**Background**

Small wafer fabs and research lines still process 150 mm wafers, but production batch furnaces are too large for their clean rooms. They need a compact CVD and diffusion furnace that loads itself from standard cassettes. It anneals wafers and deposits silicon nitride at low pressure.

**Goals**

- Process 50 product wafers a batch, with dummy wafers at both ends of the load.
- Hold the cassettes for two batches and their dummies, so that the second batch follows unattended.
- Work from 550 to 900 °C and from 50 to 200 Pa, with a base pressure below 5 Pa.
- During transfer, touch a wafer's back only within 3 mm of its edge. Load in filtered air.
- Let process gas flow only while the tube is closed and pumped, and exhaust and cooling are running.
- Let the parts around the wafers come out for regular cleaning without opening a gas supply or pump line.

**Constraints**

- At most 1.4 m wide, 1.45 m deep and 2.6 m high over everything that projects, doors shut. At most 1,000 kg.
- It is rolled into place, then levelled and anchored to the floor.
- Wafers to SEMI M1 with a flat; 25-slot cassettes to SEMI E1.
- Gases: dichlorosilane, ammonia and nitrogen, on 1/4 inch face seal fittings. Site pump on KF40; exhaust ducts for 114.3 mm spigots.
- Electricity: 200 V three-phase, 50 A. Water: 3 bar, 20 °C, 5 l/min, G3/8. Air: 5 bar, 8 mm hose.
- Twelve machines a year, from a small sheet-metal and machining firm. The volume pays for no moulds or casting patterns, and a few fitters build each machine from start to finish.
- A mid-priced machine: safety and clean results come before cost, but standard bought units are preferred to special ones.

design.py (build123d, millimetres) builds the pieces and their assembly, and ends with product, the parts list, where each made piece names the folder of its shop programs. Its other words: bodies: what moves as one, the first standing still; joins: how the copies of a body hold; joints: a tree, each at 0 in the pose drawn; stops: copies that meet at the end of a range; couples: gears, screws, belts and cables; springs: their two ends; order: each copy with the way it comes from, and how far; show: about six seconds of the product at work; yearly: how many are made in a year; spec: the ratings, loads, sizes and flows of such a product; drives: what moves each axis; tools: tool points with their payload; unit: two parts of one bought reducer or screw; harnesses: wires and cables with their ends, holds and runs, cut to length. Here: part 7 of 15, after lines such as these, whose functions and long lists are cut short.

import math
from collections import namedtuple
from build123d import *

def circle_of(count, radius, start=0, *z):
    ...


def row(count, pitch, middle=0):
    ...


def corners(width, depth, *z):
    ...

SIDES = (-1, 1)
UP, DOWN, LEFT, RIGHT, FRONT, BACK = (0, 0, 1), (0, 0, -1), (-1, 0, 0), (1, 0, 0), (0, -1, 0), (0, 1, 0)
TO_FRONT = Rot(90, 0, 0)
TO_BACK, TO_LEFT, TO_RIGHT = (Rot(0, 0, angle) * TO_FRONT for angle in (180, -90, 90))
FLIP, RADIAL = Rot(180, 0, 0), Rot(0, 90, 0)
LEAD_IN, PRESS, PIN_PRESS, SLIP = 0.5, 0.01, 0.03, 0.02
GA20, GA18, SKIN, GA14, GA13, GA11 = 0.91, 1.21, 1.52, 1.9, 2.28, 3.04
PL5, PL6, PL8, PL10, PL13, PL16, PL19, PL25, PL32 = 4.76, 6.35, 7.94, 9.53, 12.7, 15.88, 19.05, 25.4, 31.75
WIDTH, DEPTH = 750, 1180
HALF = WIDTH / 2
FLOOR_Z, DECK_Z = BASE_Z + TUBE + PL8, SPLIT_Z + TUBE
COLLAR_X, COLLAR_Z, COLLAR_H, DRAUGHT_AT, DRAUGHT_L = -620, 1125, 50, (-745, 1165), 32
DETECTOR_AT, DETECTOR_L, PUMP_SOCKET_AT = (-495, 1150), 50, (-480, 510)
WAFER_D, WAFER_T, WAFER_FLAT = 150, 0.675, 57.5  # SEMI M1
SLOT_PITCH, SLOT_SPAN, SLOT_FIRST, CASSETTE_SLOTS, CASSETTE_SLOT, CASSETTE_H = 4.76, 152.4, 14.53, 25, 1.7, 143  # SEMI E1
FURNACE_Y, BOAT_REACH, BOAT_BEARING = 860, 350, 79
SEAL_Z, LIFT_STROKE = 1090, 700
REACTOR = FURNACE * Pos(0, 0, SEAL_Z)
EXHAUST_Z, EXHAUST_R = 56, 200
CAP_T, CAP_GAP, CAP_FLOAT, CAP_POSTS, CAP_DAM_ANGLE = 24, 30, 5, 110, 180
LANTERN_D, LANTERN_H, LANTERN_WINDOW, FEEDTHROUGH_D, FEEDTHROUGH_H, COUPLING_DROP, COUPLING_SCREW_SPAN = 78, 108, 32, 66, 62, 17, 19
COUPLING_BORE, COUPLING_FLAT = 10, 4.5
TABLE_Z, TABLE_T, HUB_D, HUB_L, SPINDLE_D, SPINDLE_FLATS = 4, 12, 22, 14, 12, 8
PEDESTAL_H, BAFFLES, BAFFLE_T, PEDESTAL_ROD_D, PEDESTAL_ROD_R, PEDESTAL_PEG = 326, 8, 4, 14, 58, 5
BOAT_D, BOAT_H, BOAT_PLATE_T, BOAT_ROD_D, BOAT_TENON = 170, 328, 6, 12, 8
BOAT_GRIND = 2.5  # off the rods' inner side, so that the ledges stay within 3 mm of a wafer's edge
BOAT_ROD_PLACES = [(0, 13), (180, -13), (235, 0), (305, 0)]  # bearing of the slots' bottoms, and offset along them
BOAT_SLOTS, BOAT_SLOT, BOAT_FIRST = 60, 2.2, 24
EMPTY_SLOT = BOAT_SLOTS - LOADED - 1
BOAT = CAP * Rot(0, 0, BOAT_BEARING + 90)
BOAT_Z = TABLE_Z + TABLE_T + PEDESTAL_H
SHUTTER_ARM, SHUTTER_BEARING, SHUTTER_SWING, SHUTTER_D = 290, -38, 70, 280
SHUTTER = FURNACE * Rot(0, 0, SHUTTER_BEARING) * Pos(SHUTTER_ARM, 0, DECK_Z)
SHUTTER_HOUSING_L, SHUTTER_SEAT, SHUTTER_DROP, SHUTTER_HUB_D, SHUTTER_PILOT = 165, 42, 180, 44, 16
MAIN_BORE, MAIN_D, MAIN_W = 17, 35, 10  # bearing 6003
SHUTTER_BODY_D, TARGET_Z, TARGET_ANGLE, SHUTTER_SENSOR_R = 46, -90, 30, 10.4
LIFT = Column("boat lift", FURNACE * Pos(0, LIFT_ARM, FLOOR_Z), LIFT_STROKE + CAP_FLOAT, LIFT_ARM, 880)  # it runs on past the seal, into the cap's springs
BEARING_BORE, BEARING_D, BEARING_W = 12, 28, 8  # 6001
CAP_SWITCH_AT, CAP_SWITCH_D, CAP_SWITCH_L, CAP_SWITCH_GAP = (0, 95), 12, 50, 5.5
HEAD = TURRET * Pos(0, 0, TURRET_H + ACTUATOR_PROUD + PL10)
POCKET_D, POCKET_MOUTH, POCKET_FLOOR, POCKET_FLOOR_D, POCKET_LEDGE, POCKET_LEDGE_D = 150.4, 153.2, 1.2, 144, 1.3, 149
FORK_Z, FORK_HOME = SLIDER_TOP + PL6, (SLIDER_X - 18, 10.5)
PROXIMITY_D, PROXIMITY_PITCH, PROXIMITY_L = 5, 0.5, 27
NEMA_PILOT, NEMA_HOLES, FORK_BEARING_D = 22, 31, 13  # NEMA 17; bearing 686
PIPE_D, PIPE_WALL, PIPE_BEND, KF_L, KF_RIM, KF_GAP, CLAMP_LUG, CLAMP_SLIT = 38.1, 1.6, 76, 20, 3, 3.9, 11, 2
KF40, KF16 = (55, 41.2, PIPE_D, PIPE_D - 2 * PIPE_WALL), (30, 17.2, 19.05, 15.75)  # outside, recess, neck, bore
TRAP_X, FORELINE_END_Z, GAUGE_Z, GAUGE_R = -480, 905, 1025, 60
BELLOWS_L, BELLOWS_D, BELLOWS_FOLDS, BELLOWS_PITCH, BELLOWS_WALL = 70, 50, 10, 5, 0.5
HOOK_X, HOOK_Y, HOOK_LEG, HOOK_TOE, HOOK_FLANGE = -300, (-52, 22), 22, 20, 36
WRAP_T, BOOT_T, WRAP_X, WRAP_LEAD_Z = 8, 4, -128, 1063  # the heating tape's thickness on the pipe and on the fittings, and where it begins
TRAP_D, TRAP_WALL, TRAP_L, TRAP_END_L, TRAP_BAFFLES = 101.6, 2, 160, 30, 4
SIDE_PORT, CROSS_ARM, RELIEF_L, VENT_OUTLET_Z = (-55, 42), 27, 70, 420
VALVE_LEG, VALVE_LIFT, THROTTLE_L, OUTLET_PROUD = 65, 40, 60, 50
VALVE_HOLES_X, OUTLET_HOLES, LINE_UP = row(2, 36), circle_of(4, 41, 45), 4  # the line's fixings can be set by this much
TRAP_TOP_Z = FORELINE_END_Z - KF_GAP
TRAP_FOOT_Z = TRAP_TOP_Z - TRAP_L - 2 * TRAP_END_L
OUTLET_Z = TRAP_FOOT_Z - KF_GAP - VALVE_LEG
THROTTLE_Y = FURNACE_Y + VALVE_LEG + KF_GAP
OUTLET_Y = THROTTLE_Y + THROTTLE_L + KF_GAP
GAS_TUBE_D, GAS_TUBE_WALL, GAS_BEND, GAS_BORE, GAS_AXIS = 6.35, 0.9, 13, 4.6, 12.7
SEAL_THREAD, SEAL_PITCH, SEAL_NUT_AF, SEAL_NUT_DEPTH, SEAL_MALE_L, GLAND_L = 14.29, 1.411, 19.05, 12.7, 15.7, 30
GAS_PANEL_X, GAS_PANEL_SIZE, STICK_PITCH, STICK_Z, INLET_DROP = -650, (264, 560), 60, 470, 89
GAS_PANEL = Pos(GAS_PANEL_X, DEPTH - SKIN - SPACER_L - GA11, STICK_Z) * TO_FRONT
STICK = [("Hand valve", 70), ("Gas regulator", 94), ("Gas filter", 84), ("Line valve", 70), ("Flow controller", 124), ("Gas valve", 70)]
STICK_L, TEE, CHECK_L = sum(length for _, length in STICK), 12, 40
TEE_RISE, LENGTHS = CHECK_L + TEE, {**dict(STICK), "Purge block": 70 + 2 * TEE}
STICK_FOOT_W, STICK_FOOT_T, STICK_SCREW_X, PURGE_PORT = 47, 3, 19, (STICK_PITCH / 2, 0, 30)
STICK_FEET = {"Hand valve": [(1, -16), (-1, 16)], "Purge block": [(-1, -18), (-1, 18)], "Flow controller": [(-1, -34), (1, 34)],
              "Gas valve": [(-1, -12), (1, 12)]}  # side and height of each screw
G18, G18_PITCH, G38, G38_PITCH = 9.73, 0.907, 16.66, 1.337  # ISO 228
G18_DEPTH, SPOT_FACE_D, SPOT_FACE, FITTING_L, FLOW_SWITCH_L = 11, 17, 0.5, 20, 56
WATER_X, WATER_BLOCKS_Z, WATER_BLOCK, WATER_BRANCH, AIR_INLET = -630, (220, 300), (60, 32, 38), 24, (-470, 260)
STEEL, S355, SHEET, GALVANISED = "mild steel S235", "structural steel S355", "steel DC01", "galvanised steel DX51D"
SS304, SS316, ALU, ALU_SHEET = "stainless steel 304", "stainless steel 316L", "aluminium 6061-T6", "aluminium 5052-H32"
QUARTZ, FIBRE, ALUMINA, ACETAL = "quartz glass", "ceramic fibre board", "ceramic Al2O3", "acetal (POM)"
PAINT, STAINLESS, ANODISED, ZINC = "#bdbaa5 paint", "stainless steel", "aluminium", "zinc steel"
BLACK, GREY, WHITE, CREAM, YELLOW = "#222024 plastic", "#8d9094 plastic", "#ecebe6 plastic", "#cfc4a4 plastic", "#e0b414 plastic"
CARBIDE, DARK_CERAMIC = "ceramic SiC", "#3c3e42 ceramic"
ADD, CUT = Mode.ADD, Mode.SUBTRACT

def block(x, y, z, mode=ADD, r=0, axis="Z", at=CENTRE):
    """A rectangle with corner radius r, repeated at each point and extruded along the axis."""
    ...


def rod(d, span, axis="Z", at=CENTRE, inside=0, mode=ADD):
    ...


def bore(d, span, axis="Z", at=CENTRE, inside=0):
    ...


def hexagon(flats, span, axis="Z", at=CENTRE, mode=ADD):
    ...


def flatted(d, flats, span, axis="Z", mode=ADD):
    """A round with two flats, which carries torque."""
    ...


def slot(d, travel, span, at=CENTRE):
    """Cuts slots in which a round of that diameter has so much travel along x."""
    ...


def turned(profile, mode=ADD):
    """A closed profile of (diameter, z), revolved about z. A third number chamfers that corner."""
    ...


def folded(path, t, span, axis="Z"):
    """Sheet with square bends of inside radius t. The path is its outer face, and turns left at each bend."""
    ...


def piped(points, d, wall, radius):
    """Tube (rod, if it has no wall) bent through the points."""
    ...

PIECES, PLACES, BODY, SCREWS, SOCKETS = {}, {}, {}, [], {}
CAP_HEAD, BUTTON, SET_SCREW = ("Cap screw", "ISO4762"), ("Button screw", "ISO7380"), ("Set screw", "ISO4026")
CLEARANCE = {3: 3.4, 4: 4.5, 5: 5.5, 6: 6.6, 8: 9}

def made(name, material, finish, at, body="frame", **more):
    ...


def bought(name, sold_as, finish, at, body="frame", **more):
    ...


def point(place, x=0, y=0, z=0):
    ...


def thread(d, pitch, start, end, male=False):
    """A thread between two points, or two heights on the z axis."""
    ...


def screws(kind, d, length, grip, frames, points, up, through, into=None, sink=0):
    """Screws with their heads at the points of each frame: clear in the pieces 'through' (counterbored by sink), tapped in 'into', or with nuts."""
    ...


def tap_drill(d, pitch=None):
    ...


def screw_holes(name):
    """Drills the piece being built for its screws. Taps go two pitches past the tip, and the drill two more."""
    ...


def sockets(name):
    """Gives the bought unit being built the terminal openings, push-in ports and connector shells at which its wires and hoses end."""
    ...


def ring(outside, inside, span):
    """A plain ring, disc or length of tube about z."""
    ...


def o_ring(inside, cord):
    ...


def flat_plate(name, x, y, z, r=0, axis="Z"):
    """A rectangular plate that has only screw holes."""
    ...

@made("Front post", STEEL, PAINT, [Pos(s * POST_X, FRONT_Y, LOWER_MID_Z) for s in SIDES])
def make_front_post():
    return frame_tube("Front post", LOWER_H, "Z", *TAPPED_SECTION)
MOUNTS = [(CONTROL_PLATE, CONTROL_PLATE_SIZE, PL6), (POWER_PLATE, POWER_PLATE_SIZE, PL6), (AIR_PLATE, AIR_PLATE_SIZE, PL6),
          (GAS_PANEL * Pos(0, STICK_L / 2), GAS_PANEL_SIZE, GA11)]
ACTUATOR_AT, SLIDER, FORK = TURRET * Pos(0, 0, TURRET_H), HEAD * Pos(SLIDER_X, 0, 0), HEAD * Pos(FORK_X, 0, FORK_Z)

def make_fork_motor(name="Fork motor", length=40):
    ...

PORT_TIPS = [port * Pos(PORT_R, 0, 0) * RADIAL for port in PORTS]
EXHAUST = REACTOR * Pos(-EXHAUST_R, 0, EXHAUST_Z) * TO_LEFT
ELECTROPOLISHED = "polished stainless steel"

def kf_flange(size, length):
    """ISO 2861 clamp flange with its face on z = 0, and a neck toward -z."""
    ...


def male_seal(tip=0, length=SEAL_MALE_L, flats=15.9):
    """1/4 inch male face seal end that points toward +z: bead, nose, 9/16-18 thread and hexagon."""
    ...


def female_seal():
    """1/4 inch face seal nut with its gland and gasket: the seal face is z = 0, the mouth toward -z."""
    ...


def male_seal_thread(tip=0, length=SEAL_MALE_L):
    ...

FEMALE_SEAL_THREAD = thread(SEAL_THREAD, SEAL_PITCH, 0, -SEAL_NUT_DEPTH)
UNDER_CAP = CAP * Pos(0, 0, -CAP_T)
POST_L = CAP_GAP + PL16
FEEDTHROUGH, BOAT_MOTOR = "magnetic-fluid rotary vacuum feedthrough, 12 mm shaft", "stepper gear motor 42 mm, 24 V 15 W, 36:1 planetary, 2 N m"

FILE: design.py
@bought("Wide washer", "stainless washer 6.4 x 18 x 1.6, ISO 7093", STAINLESS, [post * Pos(0, 0, -POST_L) for post in PLACES["Cap post"]], "cap",
        material=SS304, grams=3)
def make_wide_washer():
    return ring(18, 6.4, (-1.6, 0))


@bought("Cap switch", "inductive safety switch M12 x 1 with locknut, range 4 mm, 24 V", STAINLESS, UNDER_CAP * Pos(*CAP_SWITCH_AT, -CAP_SWITCH_GAP) * FLIP,
        LIFT.name, grams=28, threads=[thread(CAP_SWITCH_D, 1, 0, POST_L - CAP_SWITCH_GAP, True)])
def make_cap_switch():
    """It sees the cap only while the lift presses it on the manifold and its springs have given."""
    nut = POST_L - CAP_SWITCH_GAP
    with BuildPart() as p:
        rod(CAP_SWITCH_D, (0, CAP_SWITCH_L))
        hexagon(17, (nut, nut + 4))
    return p.part


@bought("Feedthrough seal", "ORING 24x2.5", "black rubber", UNDER_CAP * Pos(0, 0, 0.95), "cap", material="rubber FKM")
def make_feedthrough_seal():
    return o_ring(24, 2.5)


@bought("Feedthrough housing", FEEDTHROUGH, STAINLESS, UNDER_CAP, "cap", grams=650)
def make_feedthrough_housing():
    with BuildPart() as p:
        turned([(12.1, 0), (FEEDTHROUGH_D, 0), (FEEDTHROUGH_D, -8), (42, -8), (42, -FEEDTHROUGH_H), (12.1, -FEEDTHROUGH_H)])
        screw_holes("Feedthrough housing")
    return p.part


@bought("Feedthrough shaft", FEEDTHROUGH, STAINLESS, BOAT * Pos(0, 0, TABLE_Z), "boat", grams=100)
def make_feedthrough_shaft():
    end = 1 - TABLE_Z - CAP_T - FEEDTHROUGH_H - COUPLING_DROP
    with BuildPart() as p:
        rod(SPINDLE_D, (end + 15, 0))
        rod(COUPLING_BORE, (end, 0))
        block(SPINDLE_D, (COUPLING_FLAT, 7), (end, end + 14), CUT)  # flat for the coupling's screw
        flatted(SPINDLE_D, SPINDLE_FLATS, (0, TABLE_T / 2 - 0.2))
        screw_holes("Feedthrough shaft")
    return p.part


LANTERN = BOAT * Pos(0, 0, -CAP_T)


@made("Motor lantern", ALU, ANODISED, LANTERN, "cap")
def make_motor_lantern():
    inside = FEEDTHROUGH_D + 0.2  # centred on the feedthrough's flange
    with BuildPart() as p:
        turned([(inside, 0, 1), (110, 0, LEAD_IN), (110, -6, LEAD_IN), (LANTERN_D, -6), (LANTERN_D, -LANTERN_H, 1), (NEMA_PILOT + 0.1, -LANTERN_H, LEAD_IN),
                (NEMA_PILOT + 0.1, 6 - LANTERN_H), (inside, 6 - LANTERN_H)])
        block(LANTERN_WINDOW, LANTERN_D, LANTERN_WINDOW, CUT, r=5, axis="Y", at=[(0, -FEEDTHROUGH_H - COUPLING_DROP)])  # for the coupling's screws
        bore(PROXIMITY_D, (-LANTERN_D, 0), "X", [(0, -FEEDTHROUGH_H - COUPLING_DROP - COUPLING_SCREW_SPAN / 2)])  # tapped M5 x 0.5
        screw_holes("Motor lantern")
    return p.part


@bought("Boat motor", BOAT_MOTOR, BLACK, LANTERN * Pos(0, 0, -LANTERN_H), "cap", grams=560)
def make_boat_motor():
    return make_fork_motor("Boat motor", 72)


@bought("Boat motor shaft", BOAT_MOTOR, "steel", BOAT * Pos(0, 0, -CAP_T - LANTERN_H) * Rot(0, 0, 90), "boat", grams=20)
def make_boat_motor_shaft(span=(-20, 28), flat=(12, 28)):
    with BuildPart() as p:
        rod(8, span)
        block((3.5, 5), 8, flat, CUT)
    return p.part


COUPLINGS = [BOAT * Pos(0, 0, -CAP_T - FEEDTHROUGH_H - COUPLING_DROP) * Rot(0, 0, 90), SHUTTER * Pos(0, 0, -COUPLING_DROP) * FLIP]


@bought("Coupling", "set-screw beam coupling 25 x 30, bores 10 and 8", ANODISED, COUPLINGS, ["boat", "shutter"], grams=30)
def make_coupling():
    with BuildPart() as p:
        turned([(8, -15), (25, -15), (25, -4), (21, -4), (21, 4), (25, 4), (25, 15), (COUPLING_BORE, 15), (COUPLING_BORE, 0), (8, 0)])
        bore(4, (0, 13), "X", [(0, z) for z in row(2, COUPLING_SCREW_SPAN)])
        screw_holes("Coupling")
    return p.part


INDEX = COUPLINGS[0] * Pos(0, 0, -COUPLING_SCREW_SPAN / 2) * TO_BACK
SHUTTER_SENSORS = [SHUTTER * Rot(0, 0, TARGET_ANGLE + swing) * Pos(0, 0, TARGET_Z) * RADIAL for swing in (0, SHUTTER_SWING)]  # shut, open
SENSOR_BODIES = ["robot head", "cap", "frame", "frame"]


@bought("Home sensor", "inductive proximity switch M5 x 0.5, 24 V", STAINLESS,
        [HEAD * Pos(*FORK_HOME, 2.2) * FLIP, INDEX * Pos(0, 0, 16.5), *(at * Pos(0, 0, SHUTTER_SENSOR_R) for at in SHUTTER_SENSORS)], SENSOR_BODIES,
        grams=3, threads=[thread(PROXIMITY_D, PROXIMITY_PITCH, 0, PROXIMITY_L, True)])
def make_home_sensor():
    return ring(PROXIMITY_D, 0, (0, PROXIMITY_L))


@bought("Sensor nut", f"ISO4035 M{PROXIMITY_D}x{PROXIMITY_PITCH}", STAINLESS,
        [HEAD * Pos(*FORK_HOME, -PL10) * FLIP, INDEX * Pos(0, 0, LANTERN_D / 2), *(at * Pos(0, 0, SHUTTER_BODY_D / 2) for at in SHUTTER_SENSORS)], SENSOR_BODIES)
def make_sensor_nut():
    return make_inlet_nut(8, PROXIMITY_D, 2.7)


PEGS_AT = circle_of(3, PEDESTAL_ROD_R, 30)


@made("Turntable", SS316, ELECTROPOLISHED, BOAT * Pos(0, 0, TABLE_Z), "boat")
def make_turntable():
    """The hub keeps it square on the spindle, and two flats drive it."""
    seat = SPINDLE_D + 2 * SLIP
    with BuildPart() as p:
        turned([(0, 0), (seat, 0), (seat, -HUB_L, LEAD_IN), (HUB_D, -HUB_L, LEAD_IN), (HUB_D, 0), (WAFER_D, 0, LEAD_IN), (WAFER_D, TABLE_T, LEAD_IN),
                (18, TABLE_T, LEAD_IN), (18, TABLE_T / 2), (0, TABLE_T / 2)])
        flatted(seat, SPINDLE_FLATS + 0.05, (0, TABLE_T), mode=CUT)
        bore(PEDESTAL_ROD_D + 0.5, (TABLE_T - PEDESTAL_PEG - 1, TABLE_T), at=PEGS_AT)
    return p.part


@made("Pedestal rod", QUARTZ, "clear", [BOAT * Pos(*at, TABLE_Z + TABLE_T) for at in PEGS_AT], "boat")
def make_pedestal_rod():
    return ring(PEDESTAL_ROD_D, 0, (-PEDESTAL_PEG, PEDESTAL_H + PEDESTAL_PEG))


@made("Heat baffle", QUARTZ, "white ceramic", [BOAT * Pos(0, 0, TABLE_Z + TABLE_T + k * (PEDESTAL_H - BAFFLE_T) / (BAFFLES - 1))
                                               for k in range(BAFFLES)], "boat")
def make_heat_baffle():
    with BuildPart() as p:
        rod(BOAT_D, (0, BAFFLE_T))  # opaque quartz
        bore(PEDESTAL_ROD_D + 0.2, (0, BAFFLE_T), at=PEGS_AT)
    return p.part


BOAT_RODS = [Rot(0, 0, angle) * Pos(SLOT_SPAN / 2, ahead) for angle, ahead in BOAT_ROD_PLACES]

@made("Boat plate", CARBIDE, DARK_CERAMIC, [BOAT * Pos(0, 0, BOAT_Z + z) for z in (0, BOAT_H - BOAT_PLATE_T)], "boat")
def make_boat_plate():
    with BuildPart() as p:
        rod(BOAT_D, (0, BOAT_PLATE_T), inside=70)
        bore(BOAT_TENON + 0.1, (0, BOAT_PLATE_T), at=[tuple(point(place)[:2]) for place in BOAT_RODS])
        bore(PEDESTAL_ROD_D + 0.8, (0, BOAT_PLATE_T), at=PEGS_AT)
    return p.part


@made("Boat rod", CARBIDE, DARK_CERAMIC, [BOAT * Pos(0, 0, BOAT_Z) * place for place in BOAT_RODS], "boat")
def make_boat_rod():
    with BuildPart() as p:
        rod(BOAT_TENON, (0, BOAT_H))
        rod(BOAT_ROD_D, (BOAT_PLATE_T, BOAT_H - BOAT_PLATE_T))
        block((-BOAT_ROD_D, BOAT_GRIND - BOAT_ROD_D / 2), 2 * BOAT_ROD_D, (BOAT_FIRST - SLOT_PITCH, BOAT_FIRST + BOAT_SLOTS * SLOT_PITCH), CUT)
        block((-BOAT_ROD_D, 0), 2 * BOAT_ROD_D, BOAT_SLOT, CUT, axis="Y", at=[(0, BOAT_FIRST + k * SLOT_PITCH) for k in range(BOAT_SLOTS)])
    return p.part


BOAT_LEDGES = [BOAT * Pos(0, 0, BOAT_Z + BOAT_FIRST - BOAT_SLOT / 2 + k * SLOT_PITCH) for k in range(BOAT_SLOTS)]
ON_FORK = FORK * Pos(0, 0, POCKET_LEDGE) * Rot(0, 0, 90)


@bought("Wafer", "silicon wafer 150 x 0.675", "#4a5278 plastic", [ON_FORK, *BOAT_LEDGES[EMPTY_SLOT + 1:]], ["fork"] + (BOAT_SLOTS - EMPTY_SLOT - 1) * ["boat"],
        material="crystal silicon", grams=27.5, prop=True)
def make_wafer():
    with BuildPart() as p:
        rod(WAFER_D, (0, WAFER_T))
        block(WAFER_D, (math.sqrt(WAFER_D ** 2 - WAFER_FLAT ** 2) / 2, WAFER_D), (0, WAFER_T), CUT)
    return p.part


FEEDTHROUGH_SCREWS = screws(CAP_HEAD, 5, 16, 8, UNDER_CAP, circle_of(4, 26.5, 45, -8), DOWN, ["Feedthrough housing"], "Seal cap")
LANTERN_SCREWS = screws(CAP_HEAD, 5, 16, 6, LANTERN, circle_of(4, 47.5, 0, -6), DOWN, ["Motor lantern"], "Seal cap")

BOAT_MOTOR_SCREWS = screws(CAP_HEAD, 3, 10, 6, PLACES["Boat motor"], corners(NEMA_HOLES, NEMA_HOLES, 6), UP, ["Motor lantern"], "Boat motor")
COUPLING_SCREWS = [screws(SET_SCREW, 4, 8, 0, COUPLINGS, [(flat + 8, 0, z)], RIGHT, [], "Coupling")
                   for z, flat in zip(row(2, COUPLING_SCREW_SPAN), (3.5, COUPLING_FLAT))]
INDEX_SCREW = screws(CAP_HEAD, 3, 8, 0, INDEX, [(0, 0, 12.5)], UP, [], "Coupling")  # its head is the home sensor's target
TABLE_SCREW = screws(BUTTON, 5, 8, 0.2, PLACES["Turntable"], [(0, 0, TABLE_T / 2)], UP, [], "Feedthrough shaft")
POST_SCREWS = screws(BUTTON, 6, 12, 1.6, PLACES["Wide washer"][:4], [(0, 0, -1.6)], DOWN, [], "Cap post")


# ================================================================ Shutter
# The blade's 0.25 kg m2 takes 0.1 N m over a ramp of one second, and stays where it is when the drives are cut.
SHUTTER_MOTOR = "stepper gear motor 42 mm with round flange, 24 V 15 W, 100:1 planetary, 2 N m"


@made("Shutter housing", ALU, ANODISED, SHUTTER)
def make_shutter_housing():
    foot, seat, upper, lower = -SHUTTER_HOUSING_L, -SHUTTER_SEAT - BEARING_W, BEARING_D - PRESS, MAIN_D - PRESS
    with BuildPart() as p:
        turned([(BEARING_D + 1, 0, LEAD_IN), (68, 0, LEAD_IN), (68, -14, LEAD_IN), (SHUTTER_BODY_D, -14), (SHUTTER_BODY_D, foot, 1),
                (lower, foot, LEAD_IN), (lower, foot + MAIN_W), (MAIN_D - 5, foot + MAIN_W),
                (MAIN_D - 5, foot + MAIN_W + 2), (BEARING_D - 4, foot + MAIN_W + 2), (BEARING_D - 4, seat), (upper, seat), (upper, -SHUTTER_SEAT),
                (BEARING_D + 1, 1 - SHUTTER_SEAT)])
        bore(6, (0, 34), "X", [(0, z) for z in row(2, COUPLING_SCREW_SPAN, -COUPLING_DROP)])  # for the coupling's screws
        with Locations(*[SHUTTER.inverse() * at * Pos(0, 0, SHUTTER_BODY_D / 2) for at in SHUTTER_SENSORS]):
            Cylinder(PROXIMITY_D / 2, SHUTTER_BODY_D - BEARING_BORE, mode=CUT)  # tapped M5 x 0.5
        screw_holes("Shutter housing")
    return p.part


@bought("Shutter bearing outer", "BEARING 6003", "steel", SHUTTER * Pos(0, 0, -SHUTTER_HOUSING_L))
def make_shutter_bearing_outer():
    return ring(MAIN_D, 23.2, (0, MAIN_W))


@bought("Shutter bearing inner", "BEARING 6003", "steel", SHUTTER * Pos(0, 0, -SHUTTER_HOUSING_L), "shutter")
def make_shutter_bearing_inner():
    return ring(22.8, MAIN_BORE, (0, MAIN_W))


SHUTTER_THREAD = (-SHUTTER_SEAT - 1, 10 - SHUTTER_SEAT)


@made("Shutter shaft", SS304, STAINLESS, SHUTTER, "shutter", threads=[thread(BEARING_BORE, 1, *SHUTTER_THREAD, True)])
def make_shutter_shaft():
    """Hangs in two bearings, which the locknut draws against the housing's shoulders; the arm is bolted under its flange."""
    top, foot, flange, seat = -COUPLING_DROP - 1, -SHUTTER_HOUSING_L, -SHUTTER_DROP, MAIN_BORE + PRESS
    neck = -SHUTTER_SEAT - BEARING_W - 2
    with BuildPart() as p:
        turned([(0, top), (COUPLING_BORE - SLIP, top, LEAD_IN), (COUPLING_BORE - SLIP, SHUTTER_THREAD[1]), (BEARING_BORE, SHUTTER_THREAD[1], LEAD_IN),
                (BEARING_BORE, neck), (MAIN_BORE - 0.5, neck, LEAD_IN), (MAIN_BORE - 0.5, foot + MAIN_W + 2), (seat, foot + MAIN_W + 1),
                (seat, foot), (21, foot), (21, flange + 9), (SHUTTER_HUB_D, flange + 9, LEAD_IN), (SHUTTER_HUB_D, flange, LEAD_IN),
                (SHUTTER_PILOT - 0.05, flange),
                (SHUTTER_PILOT - 0.05, flange - 5, LEAD_IN), (0, flange - 5)])
        block((COUPLING_FLAT, 7), BEARING_BORE, (-COUPLING_DROP - 14, 0), CUT)  # flat for the coupling's screw
        screw_holes("Shutter shaft")
    return p.part


@made("Shutter arm", SS304, STAINLESS, SHUTTER * Pos(0, 0, -SHUTTER_DROP), "shutter")
def make_shutter_arm():
    with BuildPart() as p:
        block((-SHUTTER_ARM - 35, SHUTTER_HUB_D / 2), SHUTTER_HUB_D, (-PL8, 0), r=12)
        bore(SHUTTER_PILOT, (-PL8, 0))
        screw_holes("Shutter arm")
    return p.part


@made("Shutter disc", SS316, ELECTROPOLISHED, SHUTTER * Pos(-SHUTTER_ARM, 0, -SHUTTER_DROP), "shutter")
def make_shutter_disc():
    with BuildPart() as p:
        rod(SHUTTER_D, (0, PL5))
        screw_holes("Shutter disc")
    return p.part


@bought("Shutter motor", SHUTTER_MOTOR, BLACK, SHUTTER * Pos(0, 0, PL8) * Rot(0, 0, 45), grams=640)
def make_shutter_motor():
    with BuildPart() as p:
        block(42, 42, (50, 90))
        chamfer(p.edges().filter_by(Axis.Z), 3)
        turned([(8.1, -4), (16, -4), (16, 0), (68, 0), (68, 6), (40, 6), (40, 50), (0, 50), (0, 30), (8.1, 30)])
        screw_holes("Shutter motor")
    return p.part


@bought("Shutter motor shaft", SHUTTER_MOTOR, "steel", SHUTTER * Pos(0, 0, PL8), "shutter", grams=20)
def make_shutter_motor_shaft():
    return make_boat_motor_shaft((-24, 30), (-24, -10))


SHUTTER_MOTOR_SCREWS = screws(CAP_HEAD, 4, 30, 6 + PL8, SHUTTER, circle_of(4, 28, 45, 6 + PL8), UP, ["Shutter motor", "Heater plate"], "Shutter housing")
TARGET_SCREW = screws(BUTTON, 3, 6, 0, SHUTTER_SENSORS[0], [(0, 0, (MAIN_BORE - 0.5) / 2)], UP, [], "Shutter shaft")  # its head is the sensors' target
DISC_SCREWS = screws(CAP_HEAD, 4, 12, PL8, PLACES["Shutter disc"], [(-20, 0, -PL8), (40, 12, -PL8), (40, -12, -PL8)], DOWN, ["Shutter arm"], "Shutter disc")
SHUTTER_SCREWS = screws(CAP_HEAD, 5, 16, PL8, PLACES["Shutter arm"], circle_of(3, 16, 60, -PL8), DOWN, ["Shutter arm"], "Shutter shaft")


# ================================================================ Vacuum line
TRAP = Pos(TRAP_X, FURNACE_Y, 0)
VALVE, THROTTLE = TRAP * Pos(0, 0, OUTLET_Z), Pos(TRAP_X, THROTTLE_Y + THROTTLE_L / 2, OUTLET_Z)
GAUGE_PORT = TRAP * Pos(-GAUGE_R, 0, GAUGE_Z) * TO_LEFT
# The vent branch leaves above the isolation valve's seat, where the trap has cleaned the gas
CROSS = VALVE * Pos(0, SIDE_PORT[0] - CROSS_ARM, SIDE_PORT[1])
CROSS_ARMS = [Pos(), Rot(0, 0, 90) * FLIP, TO_FRONT, TO_BACK]
SWITCH_PORT, VENT_PORT, RELIEF_PORT = (CROSS * arm * Pos(0, 0, CROSS_ARM) for arm in CROSS_ARMS[:3])
OUTLET = Pos(TRAP_X, DEPTH + OUTLET_PROUD, OUTLET_Z) * TO_BACK
# Flange faces on the upstream side of each KF40 joint
KF40_JOINTS = [EXHAUST, TRAP * Pos(0, 0, FORELINE_END_Z) * FLIP, TRAP * Pos(0, 0, TRAP_FOOT_Z) * FLIP, VALVE * Pos(0, VALVE_LEG, 0) * TO_BACK,
               THROTTLE * Pos(0, THROTTLE_L / 2, 0) * TO_BACK]
FORELINE_PATH = [(-EXHAUST_R - KF_GAP - KF_L - TRAP_X, 0, 0), (0, 0, 0), (0, 0, FORELINE_END_Z + KF_L + BELLOWS_L - SEAL_Z - EXHAUST_Z)]
BRANCH_Z = GAUGE_Z - SEAL_Z - EXHAUST_Z
IN_GAP, FACING = Pos(0, 0, KF_GAP / 2), Pos(0, 0, KF_GAP) * FLIP
ANGLE_VALVE, BUTTERFLY = "KF40 pneumatic angle valve with side port, bellows sealed, spring to close", "KF40 butterfly throttle valve with stepper, 24 V 20 W"


@made("Weld flange", SS316, ELECTROPOLISHED, [EXHAUST * FACING, KF40_JOINTS[1], KF40_JOINTS[4] * FACING, OUTLET])
def make_weld_flange(size=KF40, length=KF_L):
    with BuildPart() as p:
        kf_flange(size, length)
    return p.part


@made("Foreline", SS316, ELECTROPOLISHED, TRAP * Pos(0, 0, SEAL_Z + EXHAUST_Z))
def make_foreline():
    with BuildPart() as p:
        piped(FORELINE_PATH, PIPE_D, PIPE_WALL, PIPE_BEND)
        bore(KF16[2], (-PIPE_D, 0), "X", [(0, BRANCH_Z)])
    return p.part


@bought("Bellows", f"formed vacuum bellows with {PIPE_D} mm weld cuffs, {BELLOWS_L} long, 12 mm stroke, 316L", STAINLESS,
        TRAP * Pos(0, 0, FORELINE_END_Z + KF_L + BELLOWS_L / 2), material=SS316, grams=70)
def make_bellows():
    """Parts the reactor from the cabinet, and is pushed up to free the trap."""
    folds = row(BELLOWS_FOLDS, BELLOWS_PITCH)
    with BuildPart() as p:
        rod(PIPE_D, BELLOWS_L, inside=KF40[3])
        for z in folds:
            rod(BELLOWS_D, tuple(row(2, BELLOWS_PITCH / 2, z)), inside=KF40[3])
            bore(BELLOWS_D - 2 * BELLOWS_WALL, tuple(row(2, BELLOWS_PITCH / 2 - 2 * BELLOWS_WALL, z)))
    return p.part


HOOK = REACTOR * Pos(HOOK_X, 0, EXHAUST_Z)
HOOK_H = DECK_Z - SEAL_Z - EXHAUST_Z


@made("Foreline hook", SS304, STAINLESS, HOOK)
def make_foreline_hook():
    """Takes the vacuum's pull on the bellows off the manifold. The pipe slides on its toe as it warms."""
    toe = -PIPE_D / 2
    with BuildPart() as p:
        folded([(HOOK_FLANGE, HOOK_H), (0, HOOK_H), (0, toe - HOOK_TOE)], PL5, HOOK_Y, "Y")
        block((0, PL5), (HOOK_Y[0] + HOOK_LEG, PIPE_D), (toe, HOOK_H / 2), CUT, r=5, axis="X")
        screw_holes("Foreline hook")
    return p.part


@bought("Foreline wrap", "silicone heating tape 200 V 60 W under an insulating wrap, with 150 C thermostat and thermal fuse", "#b5502e rubber",
        PLACES["Foreline"][0], material="silicone", grams=390)
def make_foreline_wrap():
    """Keeps port, clamp, pipe, gauge branch and bellows hot, so that ammonium chloride settles in the trap and not before it."""
    clamp, pipe_end = -EXHAUST_R - KF_GAP / 2 - TRAP_X, FORELINE_PATH[-1][2]
    lugs, rim, over_bellows = KF40[0] + 2 * CLAMP_LUG + 13, KF40[0] + 14, (pipe_end - BELLOWS_L, pipe_end)
    with BuildPart() as p:
        piped([(clamp, 0, 0), *FORELINE_PATH[1:]], PIPE_D + 2 * WRAP_T, WRAP_T, PIPE_BEND)
        rod(PIPE_D + 2 * BOOT_T, (clamp, WRAP_X - TRAP_X), "X", inside=PIPE_D)
        for grown, mode in ((BOOT_T, ADD), (0, CUT)):
            over_clamp = tuple(row(2, 17 + 2 * grown, clamp))
            rod(rim + 2 * grown, over_clamp, "X", mode=mode)
            block(over_clamp, lugs + 2 * grown, (-CLAMP_LUG - 1 - grown, CLAMP_LUG + 6 + grown), mode, axis="X")
        bore(PIPE_D, tuple(row(2, 17 + 2 * BOOT_T, clamp)), "X")
        rod(BELLOWS_D + 2 * BOOT_T, (over_bellows[0], pipe_end + BOOT_T), inside=PIPE_D)
        bore(BELLOWS_D, over_bellows)
        rod(KF16[2] + 2 * BOOT_T, (8 - GAUGE_R, -PIPE_D / 2 - 1), "X", [(0, BRANCH_Z)])
        bore(KF16[2], (-GAUGE_R, 0), "X", [(0, BRANCH_Z)])
        block((-1, PL5 + 1), 2 * PIPE_D, (-PIPE_D, 1 - PIPE_D / 2), CUT, at=[(HOOK_X - TRAP_X, 0)])
    return p.part


@made("Gauge branch", SS316, ELECTROPOLISHED, GAUGE_PORT)
def make_gauge_branch():
    return make_weld_flange(KF16, GAUGE_R - 15)


@bought("Pressure gauge", "heated capacitance manometer 1333 Pa, KF16, 24 V 12 W", GREY, GAUGE_PORT * FACING, grams=600)
def make_pressure_gauge():
    with BuildPart() as p:
        kf_flange(KF16, 30)
        rod(64, (-115, -30))
        sockets("Pressure gauge")
    return p.part


def turned_thread(entry, place):
    """A thread on the z axis, moved to a place in its piece."""
    return {**entry, "from": point(place, *entry["from"]), "to": point(place, *entry["to"])}


@bought("Vent cross", "1/4 male face seal union cross, 316L", STAINLESS, CROSS, material=SS316, grams=110,
        threads=[turned_thread(male_seal_thread(CROSS_ARM), arm) for arm in CROSS_ARMS])
def make_vent_cross():
    with BuildPart() as arm:
        male_seal(CROSS_ARM, flats=SEAL_THREAD + 0.2)
    with BuildPart() as p:
        block(18, 18, 18)
        with Locations(*CROSS_ARMS):
            add(arm.part)
        bore(GAS_BORE, 2 * CROSS_ARM)
        bore(GAS_BORE - 0.1, 2 * CROSS_ARM, "Y")
    return p.part


@bought("Tube switch", "load-lock pressure transducer with a vacuum relay (10 mbar) and an atmosphere relay (2 mbar over the room), 24 V 2 W, 1/4 face seal",
        GREY, SWITCH_PORT, grams=170, threads=[FEMALE_SEAL_THREAD])
def make_tube_switch():
    """Process gas flows only under vacuum; the vent valve and the cap open only at room pressure."""
    with BuildPart() as p:
        female_seal()
        turned([(0, 0), (9, 0), (9, 22), (34, 22, 1), (34, 76, 1), (0, 76)])
        bore(GAS_BORE, (0, 24))
        sockets("Tube switch")
    return p.part


@bought("Relief valve", "vacuum-tight relief valve, opens at 70 mbar, 316L and FKM, 1/4 face seal", STAINLESS, RELIEF_PORT, material=SS316, grams=130,
        threads=[FEMALE_SEAL_THREAD, male_seal_thread(RELIEF_L)])
def make_relief_valve():
    """Keeps the gas supply's pressure off the quartz if the vent valve stays shut. It blows off into the vent line."""
    with BuildPart() as p:
        female_seal()
        turned([(0, 0), (9, 0), (9, 14), (22, 14, 1), (22, RELIEF_L - SEAL_MALE_L - 6, 1), (0, RELIEF_L - SEAL_MALE_L - 6)])
        hexagon(22.2, (22, 34))
        male_seal(RELIEF_L)
        bore(GAS_BORE, (0, 24))
        bore(GAS_BORE, (30, RELIEF_L))
    return p.part


@made("Trap body", SS316, ELECTROPOLISHED, TRAP * Pos(0, 0, (TRAP_TOP_Z + TRAP_FOOT_Z) / 2))
def make_trap_body():
    return ring(TRAP_D, TRAP_D - 2 * TRAP_WALL, TRAP_L)


@made("Trap end", SS316, ELECTROPOLISHED, [KF40_JOINTS[1] * FACING, KF40_JOINTS[2]])
def make_trap_end():
    with BuildPart() as p:
        kf_flange(KF40, TRAP_END_L)
        rod(TRAP_D, (-TRAP_END_L, 4 - TRAP_END_L), inside=KF40[3])
    return p.part


@made("Trap baffle", SS316, STAINLESS, [PLACES["Trap body"][0] * Pos(0, 0, z) * Rot(0, 0, 180 * k) for k, z in enumerate(row(TRAP_BAFFLES, 34))])
def make_trap_baffle():
    with BuildPart() as p:
        rod(TRAP_D - 2 * TRAP_WALL - 0.2, SKIN)
        block((22, TRAP_D), TRAP_D, SKIN, CUT)
    return p.part


SIDE_NUT = Pos(0, *SIDE_PORT) * TO_BACK


@bought("Isolation valve", ANGLE_VALVE, STAINLESS, VALVE, material=SS316, grams=1550, threads=[turned_thread(FEMALE_SEAL_THREAD, SIDE_NUT)])
def make_isolation_valve():
    port = make_weld_flange(KF40, VALVE_LEG - 30)
    with BuildPart() as side_port:
        female_seal()
        rod(12, (0, -SIDE_PORT[0] - KF40[3] / 2 - 0.1))
    with BuildPart() as p:
        block(60, 60, 60, r=8)
        rod(56, (-125, -30))
        with Locations(Pos(0, 0, VALVE_LEG), Pos(0, VALVE_LEG, 0) * TO_BACK):
            add(port)
        with Locations(SIDE_NUT):
            add(side_port.part)
        bore(GAS_BORE, (SIDE_PORT[0], 0), "Y", [(0, SIDE_PORT[1])])
        bore(50, (17 - VALVE_LIFT, 22))
        bore(KF40[3] + 0.1, (22, 30))
        bore(KF40[3] + 0.1, (0, 30), "Y")
        bore(10.1, (-100, 0))
        screw_holes("Isolation valve")
        sockets("Isolation valve")
    return p.part


@made("Valve bracket", SHEET, PAINT, VALVE * Pos(0, -30, 0))
def make_valve_bracket():
    """Carries the valves and the trap, which comes out to be flushed with water."""
    wall = -HALF - SKIN - TRAP_X
    with BuildPart() as p:
        folded([(-30, -GA11), (wall, -GA11), (wall, 40)], GA11, 50)
        bore(CLEARANCE[5] + LINE_UP, (-GA11, 0), "Y", [(x, 0) for x in VALVE_HOLES_X])
    return p.part


@made("Valve washer plate", SS304, STAINLESS, PLACES["Valve bracket"][0] * Pos(0, -GA11, 0))
def make_valve_washer_plate():
    return flat_plate("Valve washer plate", 56, (-PL6, 0), 22, 4, "Y")


@bought("Valve poppet", ANGLE_VALVE, STAINLESS, VALVE, "isolation valve", material=SS316, grams=110)
def make_valve_poppet():
    with BuildPart() as p:
        turned([(0, -55), (10, -55), (10, 17), (44, 17), (44, 22), (0, 22)])
    return p.part


@bought("Throttle valve", BUTTERFLY, STAINLESS, THROTTLE, material=SS316, grams=1700)
def make_throttle_valve():
    port = make_weld_flange()
    with BuildPart() as p:
        block(64, THROTTLE_L - 2 * KF_L, 64, r=6, axis="Y")
        bore(KF40[3], THROTTLE_L, "Y")
        with Locations(Pos(0, -THROTTLE_L / 2, 0) * TO_FRONT, Pos(0, THROTTLE_L / 2, 0) * TO_BACK):
            add(port)
        rod(18, (-62, -32), "X")
        block((-150, -62), 66, 80, r=5, axis="X")  # motor and controller
        bore(6.1, (-50, 24), "X")
        sockets("Throttle valve")
    return p.part


@bought("Throttle disc", BUTTERFLY, STAINLESS, THROTTLE, "throttle", material=SS316, grams=30)
def make_throttle_disc():
    with BuildPart() as p:
        rod(KF40[3] - 0.4, 2)
        rod(6, (-50, 24), "X")
    return p.part


@made("Outlet pipe", SS316, ELECTROPOLISHED, OUTLET * Pos(0, 0, -KF_L))
def make_outlet_pipe():
    return ring(PIPE_D, KF40[3], (OUTLET_Y + 2 * KF_L - DEPTH - OUTLET_PROUD, 0))


@made("Outlet plate", SS304, STAINLESS, OUTLET * Pos(0, 0, -OUTLET_PROUD))
def make_outlet_plate():
    with BuildPart() as p:
        rod(100, (0, GA11), inside=PIPE_D + 0.2)
        slot(CLEARANCE[4], LINE_UP, (0, GA11), OUTLET_HOLES)
    return p.part


@bought("Centring ring", "KF40 centring ring with FKM O-ring", STAINLESS, [joint * IN_GAP for joint in KF40_JOINTS], material=SS316, grams=16)
def make_centring_ring(size=KF40):
    with BuildPart() as p:
        rod(size[1] - 0.2, KF_GAP + 4)
        rod(size[1] + 10.8, KF_GAP)
        bore(size[1] - 2, KF_GAP + 4)
    return p.part


@bought("Gauge ring", "KF16 centring ring with FKM O-ring", STAINLESS, GAUGE_PORT * IN_GAP, material=SS316, grams=5)
def make_gauge_ring():
    return make_centring_ring(KF16)


KF40_CLAMP, KF16_CLAMP, OPPOSITE = "KF40 bolted clamp in two halves", "KF16 bolted clamp in two halves", Rot(0, 0, 180)


@bought("Flange clamp", KF40_CLAMP, ANODISED, [joint * IN_GAP for joint in KF40_JOINTS], grams=45)
def make_flange_clamp(name="Flange clamp", size=KF40):
    rim, slope = size[0], math.tan(math.radians(15))
    mouth, root = 4.9 + 4 * slope, 4.9 - 2.25 * slope
    with BuildPart() as p:
        block(rim + 2 * CLAMP_LUG + 12, 2 * CLAMP_LUG, 16)
        rod(rim + 13, 16)
        turned([(0, -8), (rim - 8, -8), (rim - 8, -mouth), (rim + 4.5, -root), (rim + 4.5, root), (rim - 8, mouth), (rim - 8, 8), (0, 8)], CUT)
        block(3 * rim, (-rim, CLAMP_SLIT / 2), 16, CUT)
        screw_holes(name)
    return p.part


@bought("Flange clamp back", KF40_CLAMP, ANODISED, [joint * IN_GAP * OPPOSITE for joint in KF40_JOINTS], grams=45)
def make_flange_clamp_back():
    return make_flange_clamp("Flange clamp back")


@bought("Gauge clamp", KF16_CLAMP, ANODISED, GAUGE_PORT * IN_GAP, grams=28)
def make_gauge_clamp():
    return make_flange_clamp("Gauge clamp", KF16)


@bought("Gauge clamp back", KF16_CLAMP, ANODISED, GAUGE_PORT * IN_GAP * OPPOSITE, grams=28)
def make_gauge_clamp_back():
    return make_flange_clamp("Gauge clamp back", KF16)


CLAMP_SCREWS = [screws(CAP_HEAD, 5, 20, CLAMP_LUG + CLAMP_SLIT / 2, PLACES[name], [(x, CLAMP_LUG, 0) for x in row(2, size[0] + 2 * CLAMP_LUG)], BACK,
                       [name], f"{name} back")
                for name, size in (("Flange clamp", KF40), ("Gauge clamp", KF16))]
VALVE_SCREWS = screws(CAP_HEAD, 5, 16, GA11 + PL6, PLACES["Valve washer plate"], [(x, -PL6, 0) for x in VALVE_HOLES_X], FRONT, ["Valve washer plate"],
                      "Isolation valve")
HOOK_SCREWS = screws(BUTTON, 6, 12, PL5, HOOK, [(HOOK_FLANGE - 8, y, HOOK_H - PL5) for y in row(2, 50, sum(HOOK_Y) / 2)], DOWN,
                     ["Foreline hook"], "Heater plate")
OUTLET_SCREWS = screws(BUTTON, 4, 10, GA11 + SKIN, PLACES["Outlet plate"], [(*at, GA11) for at in OUTLET_HOLES], UP, ["Outlet plate"])


# ================================================================ Gas panel: dichlorosilane, nitrogen, ammonia, nitrogen
STICK_Y = GAS_PANEL.position.Y - STICK_FOOT_T - GAS_AXIS
STICKS = [Pos(x, STICK_Y, STICK_Z) for x in row(4, STICK_PITCH, GAS_PANEL_X)]
STICK_STARTS = {name: sum(length for _, length in STICK[:k]) for k, (name, _) in enumerate(STICK)}
STICK_FIRSTS = [stick * Pos(0, 0, 0 if k % 2 else -2 * TEE) for k, stick in enumerate(STICKS)]
STICK_TOPS = [stick * Pos(0, 0, STICK_L + GLAND_L) for stick in STICKS]
TEES = [top * Pos(0, 0, TEE_RISE) for top in STICK_TOPS[1::2]]
PURGE_TEES = [stick * Pos(0, 0, -GLAND_L - TEE) for stick in STICKS[1::2]]
PURGE_PORTS = [first * Pos(PURGE_PORT) * FLIP for first in STICK_FIRSTS[::2]]
VENT_ENDS = [VENT_PORT * Pos(0, 0, LENGTHS["Line valve"]), RELIEF_PORT * Pos(0, 0, RELIEF_L)]
VENT_TEE = Pos(point(VENT_ENDS[0], z=GLAND_L + TEE_RISE)) * Rot(0, 0, 90)
INLETS = [Pos(stick.position.X, DEPTH - SKIN, STICK_Z - INLET_DROP) * TO_BACK for stick in STICKS]
VENT_OUTLET = Pos(TRAP_X, DEPTH - SKIN, VENT_OUTLET_Z) * TO_BACK  # to the site's scrubber
INLET_TIP, INLET_STUB = 28, 12


def on_sticks(name, sold_as, grams, at=None, also=()):
    places = at or [*(stick * Pos(0, 0, STICK_STARTS[name]) for stick in STICKS), *also]
    return bought(name, f"{sold_as}, 316L, 1/4 face seal", STAINLESS, places, material=SS316, grams=grams,
                  threads=[FEMALE_SEAL_THREAD, male_seal_thread(LENGTHS[name]),
                           *[turned_thread(male_seal_thread(), Pos(PURGE_PORT) * FLIP)] * (name == "Purge block")])


def stick_middle(name):
    return LENGTHS[name] / 2 - 6


def stick_part(name, body, top=()):
    """A gas component with the flow along z: nut, body, rounds (diameter, from, to) that stand off the body, male end, and a foot if it has one."""
    length, middle = LENGTHS[name], stick_middle(name)
    with BuildPart() as p:
        female_seal()
        rod(9, (0, length - SEAL_MALE_L))
        male_seal(length)
        block(body[0], (-body[2], GAS_AXIS), body[1], r=2, axis="Y", at=[(0, middle)]) if body else rod(22, tuple(row(2, 44, middle)))
        for d, start, end in top:
            rod(d, (-start, -end), "Y", [(0, middle)])
        if name in STICK_FEET:  # screwed from the front, so that the component is changed in place
            block(STICK_FOOT_W, (GAS_AXIS, GAS_AXIS + STICK_FOOT_T), 2 * STICK_FEET[name][1][1] + 10, r=2, axis="Y", at=[(0, middle)])
        bore(GAS_BORE, (0, length))
        screw_holes(name)
    return p.part


@on_sticks("Hand valve", "lockable diaphragm valve on a mounting foot", 310, STICK_FIRSTS[1::2])
def make_hand_valve():
    return stick_part("Hand valve", (27, 27, 12), [(22, 12, 40), (40, 40, 58)])


@on_sticks("Purge block", "block of two lockable diaphragm valves on a mounting foot, with a check valve in its purge port", 620, STICK_FIRSTS[::2])
def make_purge_block():
    """The lower valve shuts off the process gas; the upper lets nitrogen through the whole stick before a joint is opened."""
    valves, (x, _, tip) = [(0, z) for z in row(2, 30, stick_middle("Purge block"))], PURGE_PORT
    elbow = valves[1][1]
    with BuildPart() as port:
        male_seal()
    with BuildPart() as p:
        add(stick_part("Purge block", (27, 58, 12)))
        rod(20, (-40, -12), "Y", valves)
        rod(28, (-58, -40), "Y", valves)
        block((GAS_BORE, x + 7), 14, (elbow - 5, elbow + 7))
        with Locations(Pos(PURGE_PORT) * FLIP):
            add(port.part)
        bore(GAS_BORE, (tip, elbow + 3), at=[(x, 0)])
        bore(GAS_BORE - 0.1, (GAS_BORE, x), "X", [(0, elbow)])  # up to the shut purge valve
    return p.part


@on_sticks("Gas regulator", "pressure regulator 0 to 4 bar", 480)
def make_gas_regulator():
    middle = stick_middle("Gas regulator")
    with BuildPart() as p:
        add(stick_part("Gas regulator", (38, 38, 16), [(36, 16, 50), (24, 50, 72), (42, 72, 98)]))
        rod(8, (middle, middle + 30), at=[(0, -26)])
        rod(28, (-36, -20), "Y", [(0, middle + 38)])  # outlet gauge
        bore(24, (-36, -35), "Y", [(0, middle + 38)])
    return p.part


@on_sticks("Gas filter", "all-metal in-line gas filter 3 nm", 110)
def make_gas_filter():
    return stick_part("Gas filter", None)


AIR_VALVE = "air-operated diaphragm valve (spring closed for process gas and vent, spring open for nitrogen)"


@on_sticks("Gas valve", f"{AIR_VALVE} on a mounting foot", 295)
def make_gas_valve(name="Gas valve"):
    with BuildPart() as p:
        add(stick_part(name, (27, 27, 12), [(22, 12, 28), (34, 28, 68), (9, 68, 78)]))
        sockets(name)
    return p.part


@on_sticks("Line valve", AIR_VALVE, 260, also=[VENT_PORT])
def make_line_valve():
    return make_gas_valve("Line valve")


@on_sticks("Flow controller", "thermal mass flow controller 24 V 4 W on a mounting plate", 980)
def make_flow_controller():
    with BuildPart() as p:
        add(stick_part("Flow controller", (28, 78, GAS_AXIS)))
        block(26, (-112, -GAS_AXIS), 74, r=3, axis="Y", at=[(0, stick_middle("Flow controller"))])  # case over sensor and valve
        sockets("Flow controller")
    return p.part


@bought("Gland nut", "1/4 face seal gland with female nut and gasket, 316L", STAINLESS,
        [*(stick * Pos(0, 0, STICK_L) for stick in STICKS), *PORT_TIPS[:2], *PURGE_PORTS, *VENT_ENDS], material=SS316, grams=36, threads=[FEMALE_SEAL_THREAD])
def make_gland_nut():
    with BuildPart() as p:
        female_seal()
        rod(GAS_TUBE_D, (0, GLAND_L))
        bore(GAS_BORE, (0, GLAND_L))
    return p.part


@bought("Male gland", "1/4 face seal gland with male nut, 316L", STAINLESS, STICK_FIRSTS, material=SS316, grams=26, threads=[male_seal_thread()])
def make_male_gland():
    with BuildPart() as p:
        male_seal()
        rod(GAS_TUBE_D, (-GLAND_L, -SEAL_MALE_L))
        bore(GAS_BORE, (-GLAND_L, 0))
    return p.part


@bought("Gas inlet", "1/4 male face seal bulkhead connector with weld end, 316L", STAINLESS, [*INLETS, VENT_OUTLET], material=SS316, grams=45,
        threads=[male_seal_thread(INLET_TIP, INLET_TIP)])
def make_gas_inlet():
    with BuildPart() as p:
        male_seal(INLET_TIP, INLET_TIP, SEAL_NUT_AF)
        rod(GAS_TUBE_D, (-INLET_STUB, 0))
        bore(GAS_BORE, (-INLET_STUB, INLET_TIP))
    return p.part


@bought("Inlet nut", "bulkhead nut 9/16-18", STAINLESS, [inlet * Pos(0, 0, SKIN) for inlet in PLACES["Gas inlet"]], grams=6,
        threads=[thread(SEAL_THREAD, SEAL_PITCH, 0, 5)])
def make_inlet_nut(flats=SEAL_NUT_AF, d=SEAL_THREAD, height=5):
    with BuildPart() as p:
        hexagon(flats, (0, height))
        bore(d, (0, height))
    return p.part


def gas_line(k):
    """The way from a tee to its port on the manifold."""
    to_port = (TEES[k] * Pos(0, 0, TEE)).inverse() * PORT_TIPS[k]
    knee, end = (tuple(point(to_port, z=GLAND_L + back)) for back in (30, 0))
    return [(0, 0, 0), (0, 0, end[2]), (0, knee[1], end[2]), knee, end]


INLET_TOP = GLAND_L + 2 * TEE
INLET_PATH = [(0, 0, 0), (0, 0, INLET_TOP - INLET_DROP), (0, DEPTH - SKIN - INLET_STUB - STICK_Y, INLET_TOP - INLET_DROP)]
PURGE_PATH = [(0, 0, 0), (TEE - PURGE_PORT[0], 0, 0), (TEE - PURGE_PORT[0], 0, PURGE_PORT[2] - TEE)]
_, RELIEF_END_Y, RELIEF_END_Z = Vector(point(VENT_ENDS[1], z=GLAND_L)) - VENT_TEE.position
RELIEF_PATH = [(0, -TEE, 0), (0, RELIEF_END_Y - 20, 0), (0, RELIEF_END_Y - 20, RELIEF_END_Z), (0, RELIEF_END_Y, RELIEF_END_Z)]
_, VENT_RUN, VENT_DROP = Vector(point(VENT_OUTLET, z=-INLET_STUB)) - VENT_TEE.position
VENT_PATH = [(0, 0, -TEE), (0, 0, VENT_DROP), (0, VENT_RUN, VENT_DROP)]
LINK_PATH = [(0, 0, 0), (0, 0, TEE_RISE), (STICK_PITCH - TEE, 0, TEE_RISE)]


def gas_tube(points):
    with BuildPart() as p:
        piped(points, GAS_TUBE_D, GAS_TUBE_WALL, GAS_BEND)
    return p.part


@made("Inlet tube", SS316, ELECTROPOLISHED, [stick * Pos(0, 0, -INLET_TOP) for stick in STICKS])
def make_inlet_tube():
    return gas_tube(INLET_PATH)


@made("Link tube", SS316, ELECTROPOLISHED, STICK_TOPS[::2])
def make_link_tube():
    return gas_tube(LINK_PATH)


@made("Purge tube", SS316, ELECTROPOLISHED, [tee * Pos(-TEE, 0, 0) for tee in PURGE_TEES])
def make_purge_tube():
    return gas_tube(PURGE_PATH)


@made("Relief tube", SS316, ELECTROPOLISHED, Pos(VENT_TEE.position))
def make_relief_tube():
    return gas_tube(RELIEF_PATH)


@made("Vent line", SS316, ELECTROPOLISHED, Pos(VENT_TEE.position))
def make_vent_line():
    return gas_tube(VENT_PATH)


@bought("Check valve", "all-welded check valve, opens at 10 mbar, 316L, 1/4 butt-weld ends", STAINLESS,
        [*STICK_TOPS[1::2], VENT_ENDS[0] * Pos(0, 0, GLAND_L)], material=SS316, grams=50)
def make_check_valve():
    """Keeps process gas out of the nitrogen sticks, and the scrubber's air out of the reactor."""
    with BuildPart() as p:
        turned([(GAS_BORE, 0), (GAS_TUBE_D, 0), (GAS_TUBE_D, 10), (21, 10, 2), (21, CHECK_L - 10, 2), (GAS_TUBE_D, CHECK_L - 10), (GAS_TUBE_D, CHECK_L),
                (GAS_BORE, CHECK_L)])
    return p.part


@bought("Weld tee", "1/4 miniature butt-weld tee, 316L", STAINLESS, [*TEES, *PURGE_TEES, VENT_TEE], material=SS316, grams=9)
def make_weld_tee():
    with BuildPart() as p:
        block(9, 9, 9)
        rod(GAS_TUBE_D, 2 * TEE)
        rod(GAS_TUBE_D, (-TEE, 0), "X")
        bore(GAS_BORE, 2 * TEE)
        bore(GAS_BORE - 0.1, (-TEE, 0), "X")
    return p.part


@made("Silane line", SS316, ELECTROPOLISHED, TEES[0] * Pos(0, 0, TEE))
def make_silane_line():
    return gas_tube(gas_line(0))


@made("Ammonia line", SS316, ELECTROPOLISHED, TEES[1] * Pos(0, 0, TEE))
def make_ammonia_line():
    return gas_tube(gas_line(1))


@made("Gas panel", SS304, STAINLESS, MOUNTS[3][0])
def make_gas_panel():
    return flat_plate("Gas panel", *GAS_PANEL_SIZE, (-GA11, 0), 4)


STICK_SCREWS = [screws(BUTTON, 4, 8, STICK_FOOT_T, PLACES[name], [(s * STICK_SCREW_X, GAS_AXIS, stick_middle(name) + z) for s, z in holes], FRONT,
                       [name], "Gas panel") for name, holes in STICK_FEET.items()]


# ================================================================ Water and air
WATER_BLOCKS = [Pos(WATER_X, DEPTH - SKIN, z) * TO_FRONT for z in WATER_BLOCKS_Z]  # supply, return
WATER_BRANCHES = [tee * Pos(s * WATER_BLOCK[0] / 2, 0, WATER_BRANCH) * Rot(0, 90 * s, 0) for tee in WATER_BLOCKS for s in SIDES]
AIR_BULKHEAD = Pos(AIR_INLET[0], DEPTH, AIR_INLET[1]) * TO_BACK
DRAUGHT_PORT, DETECTOR_PORT, PUMP_PORT = (Pos(x, DEPTH - SKIN, z) * TO_BACK for x, z in (DRAUGHT_AT, DETECTOR_AT, PUMP_SOCKET_AT))
G18_STUB = [thread(G18, G18_PITCH, 0, -7, True)]


@made("Water block", SS304, STAINLESS, WATER_BLOCKS, threads=[thread(G38, G38_PITCH, 0, 12)])
def make_water_block():
    half = WATER_BLOCK[0] / 2
    with BuildPart() as p:
        block(*WATER_BLOCK[:2], (0, WATER_BLOCK[2]))
        bore(G38, (0, 12))
        bore(tap_drill(G38), (0, WATER_BRANCH + 6))
        bore(tap_drill(G18), 2 * half, "X", [(0, WATER_BRANCH)])
        for s in SIDES:
            bore(G18, (s * half, s * (half - G18_DEPTH)), "X", [(0, WATER_BRANCH)])
        screw_holes("Water block")
    return p.part
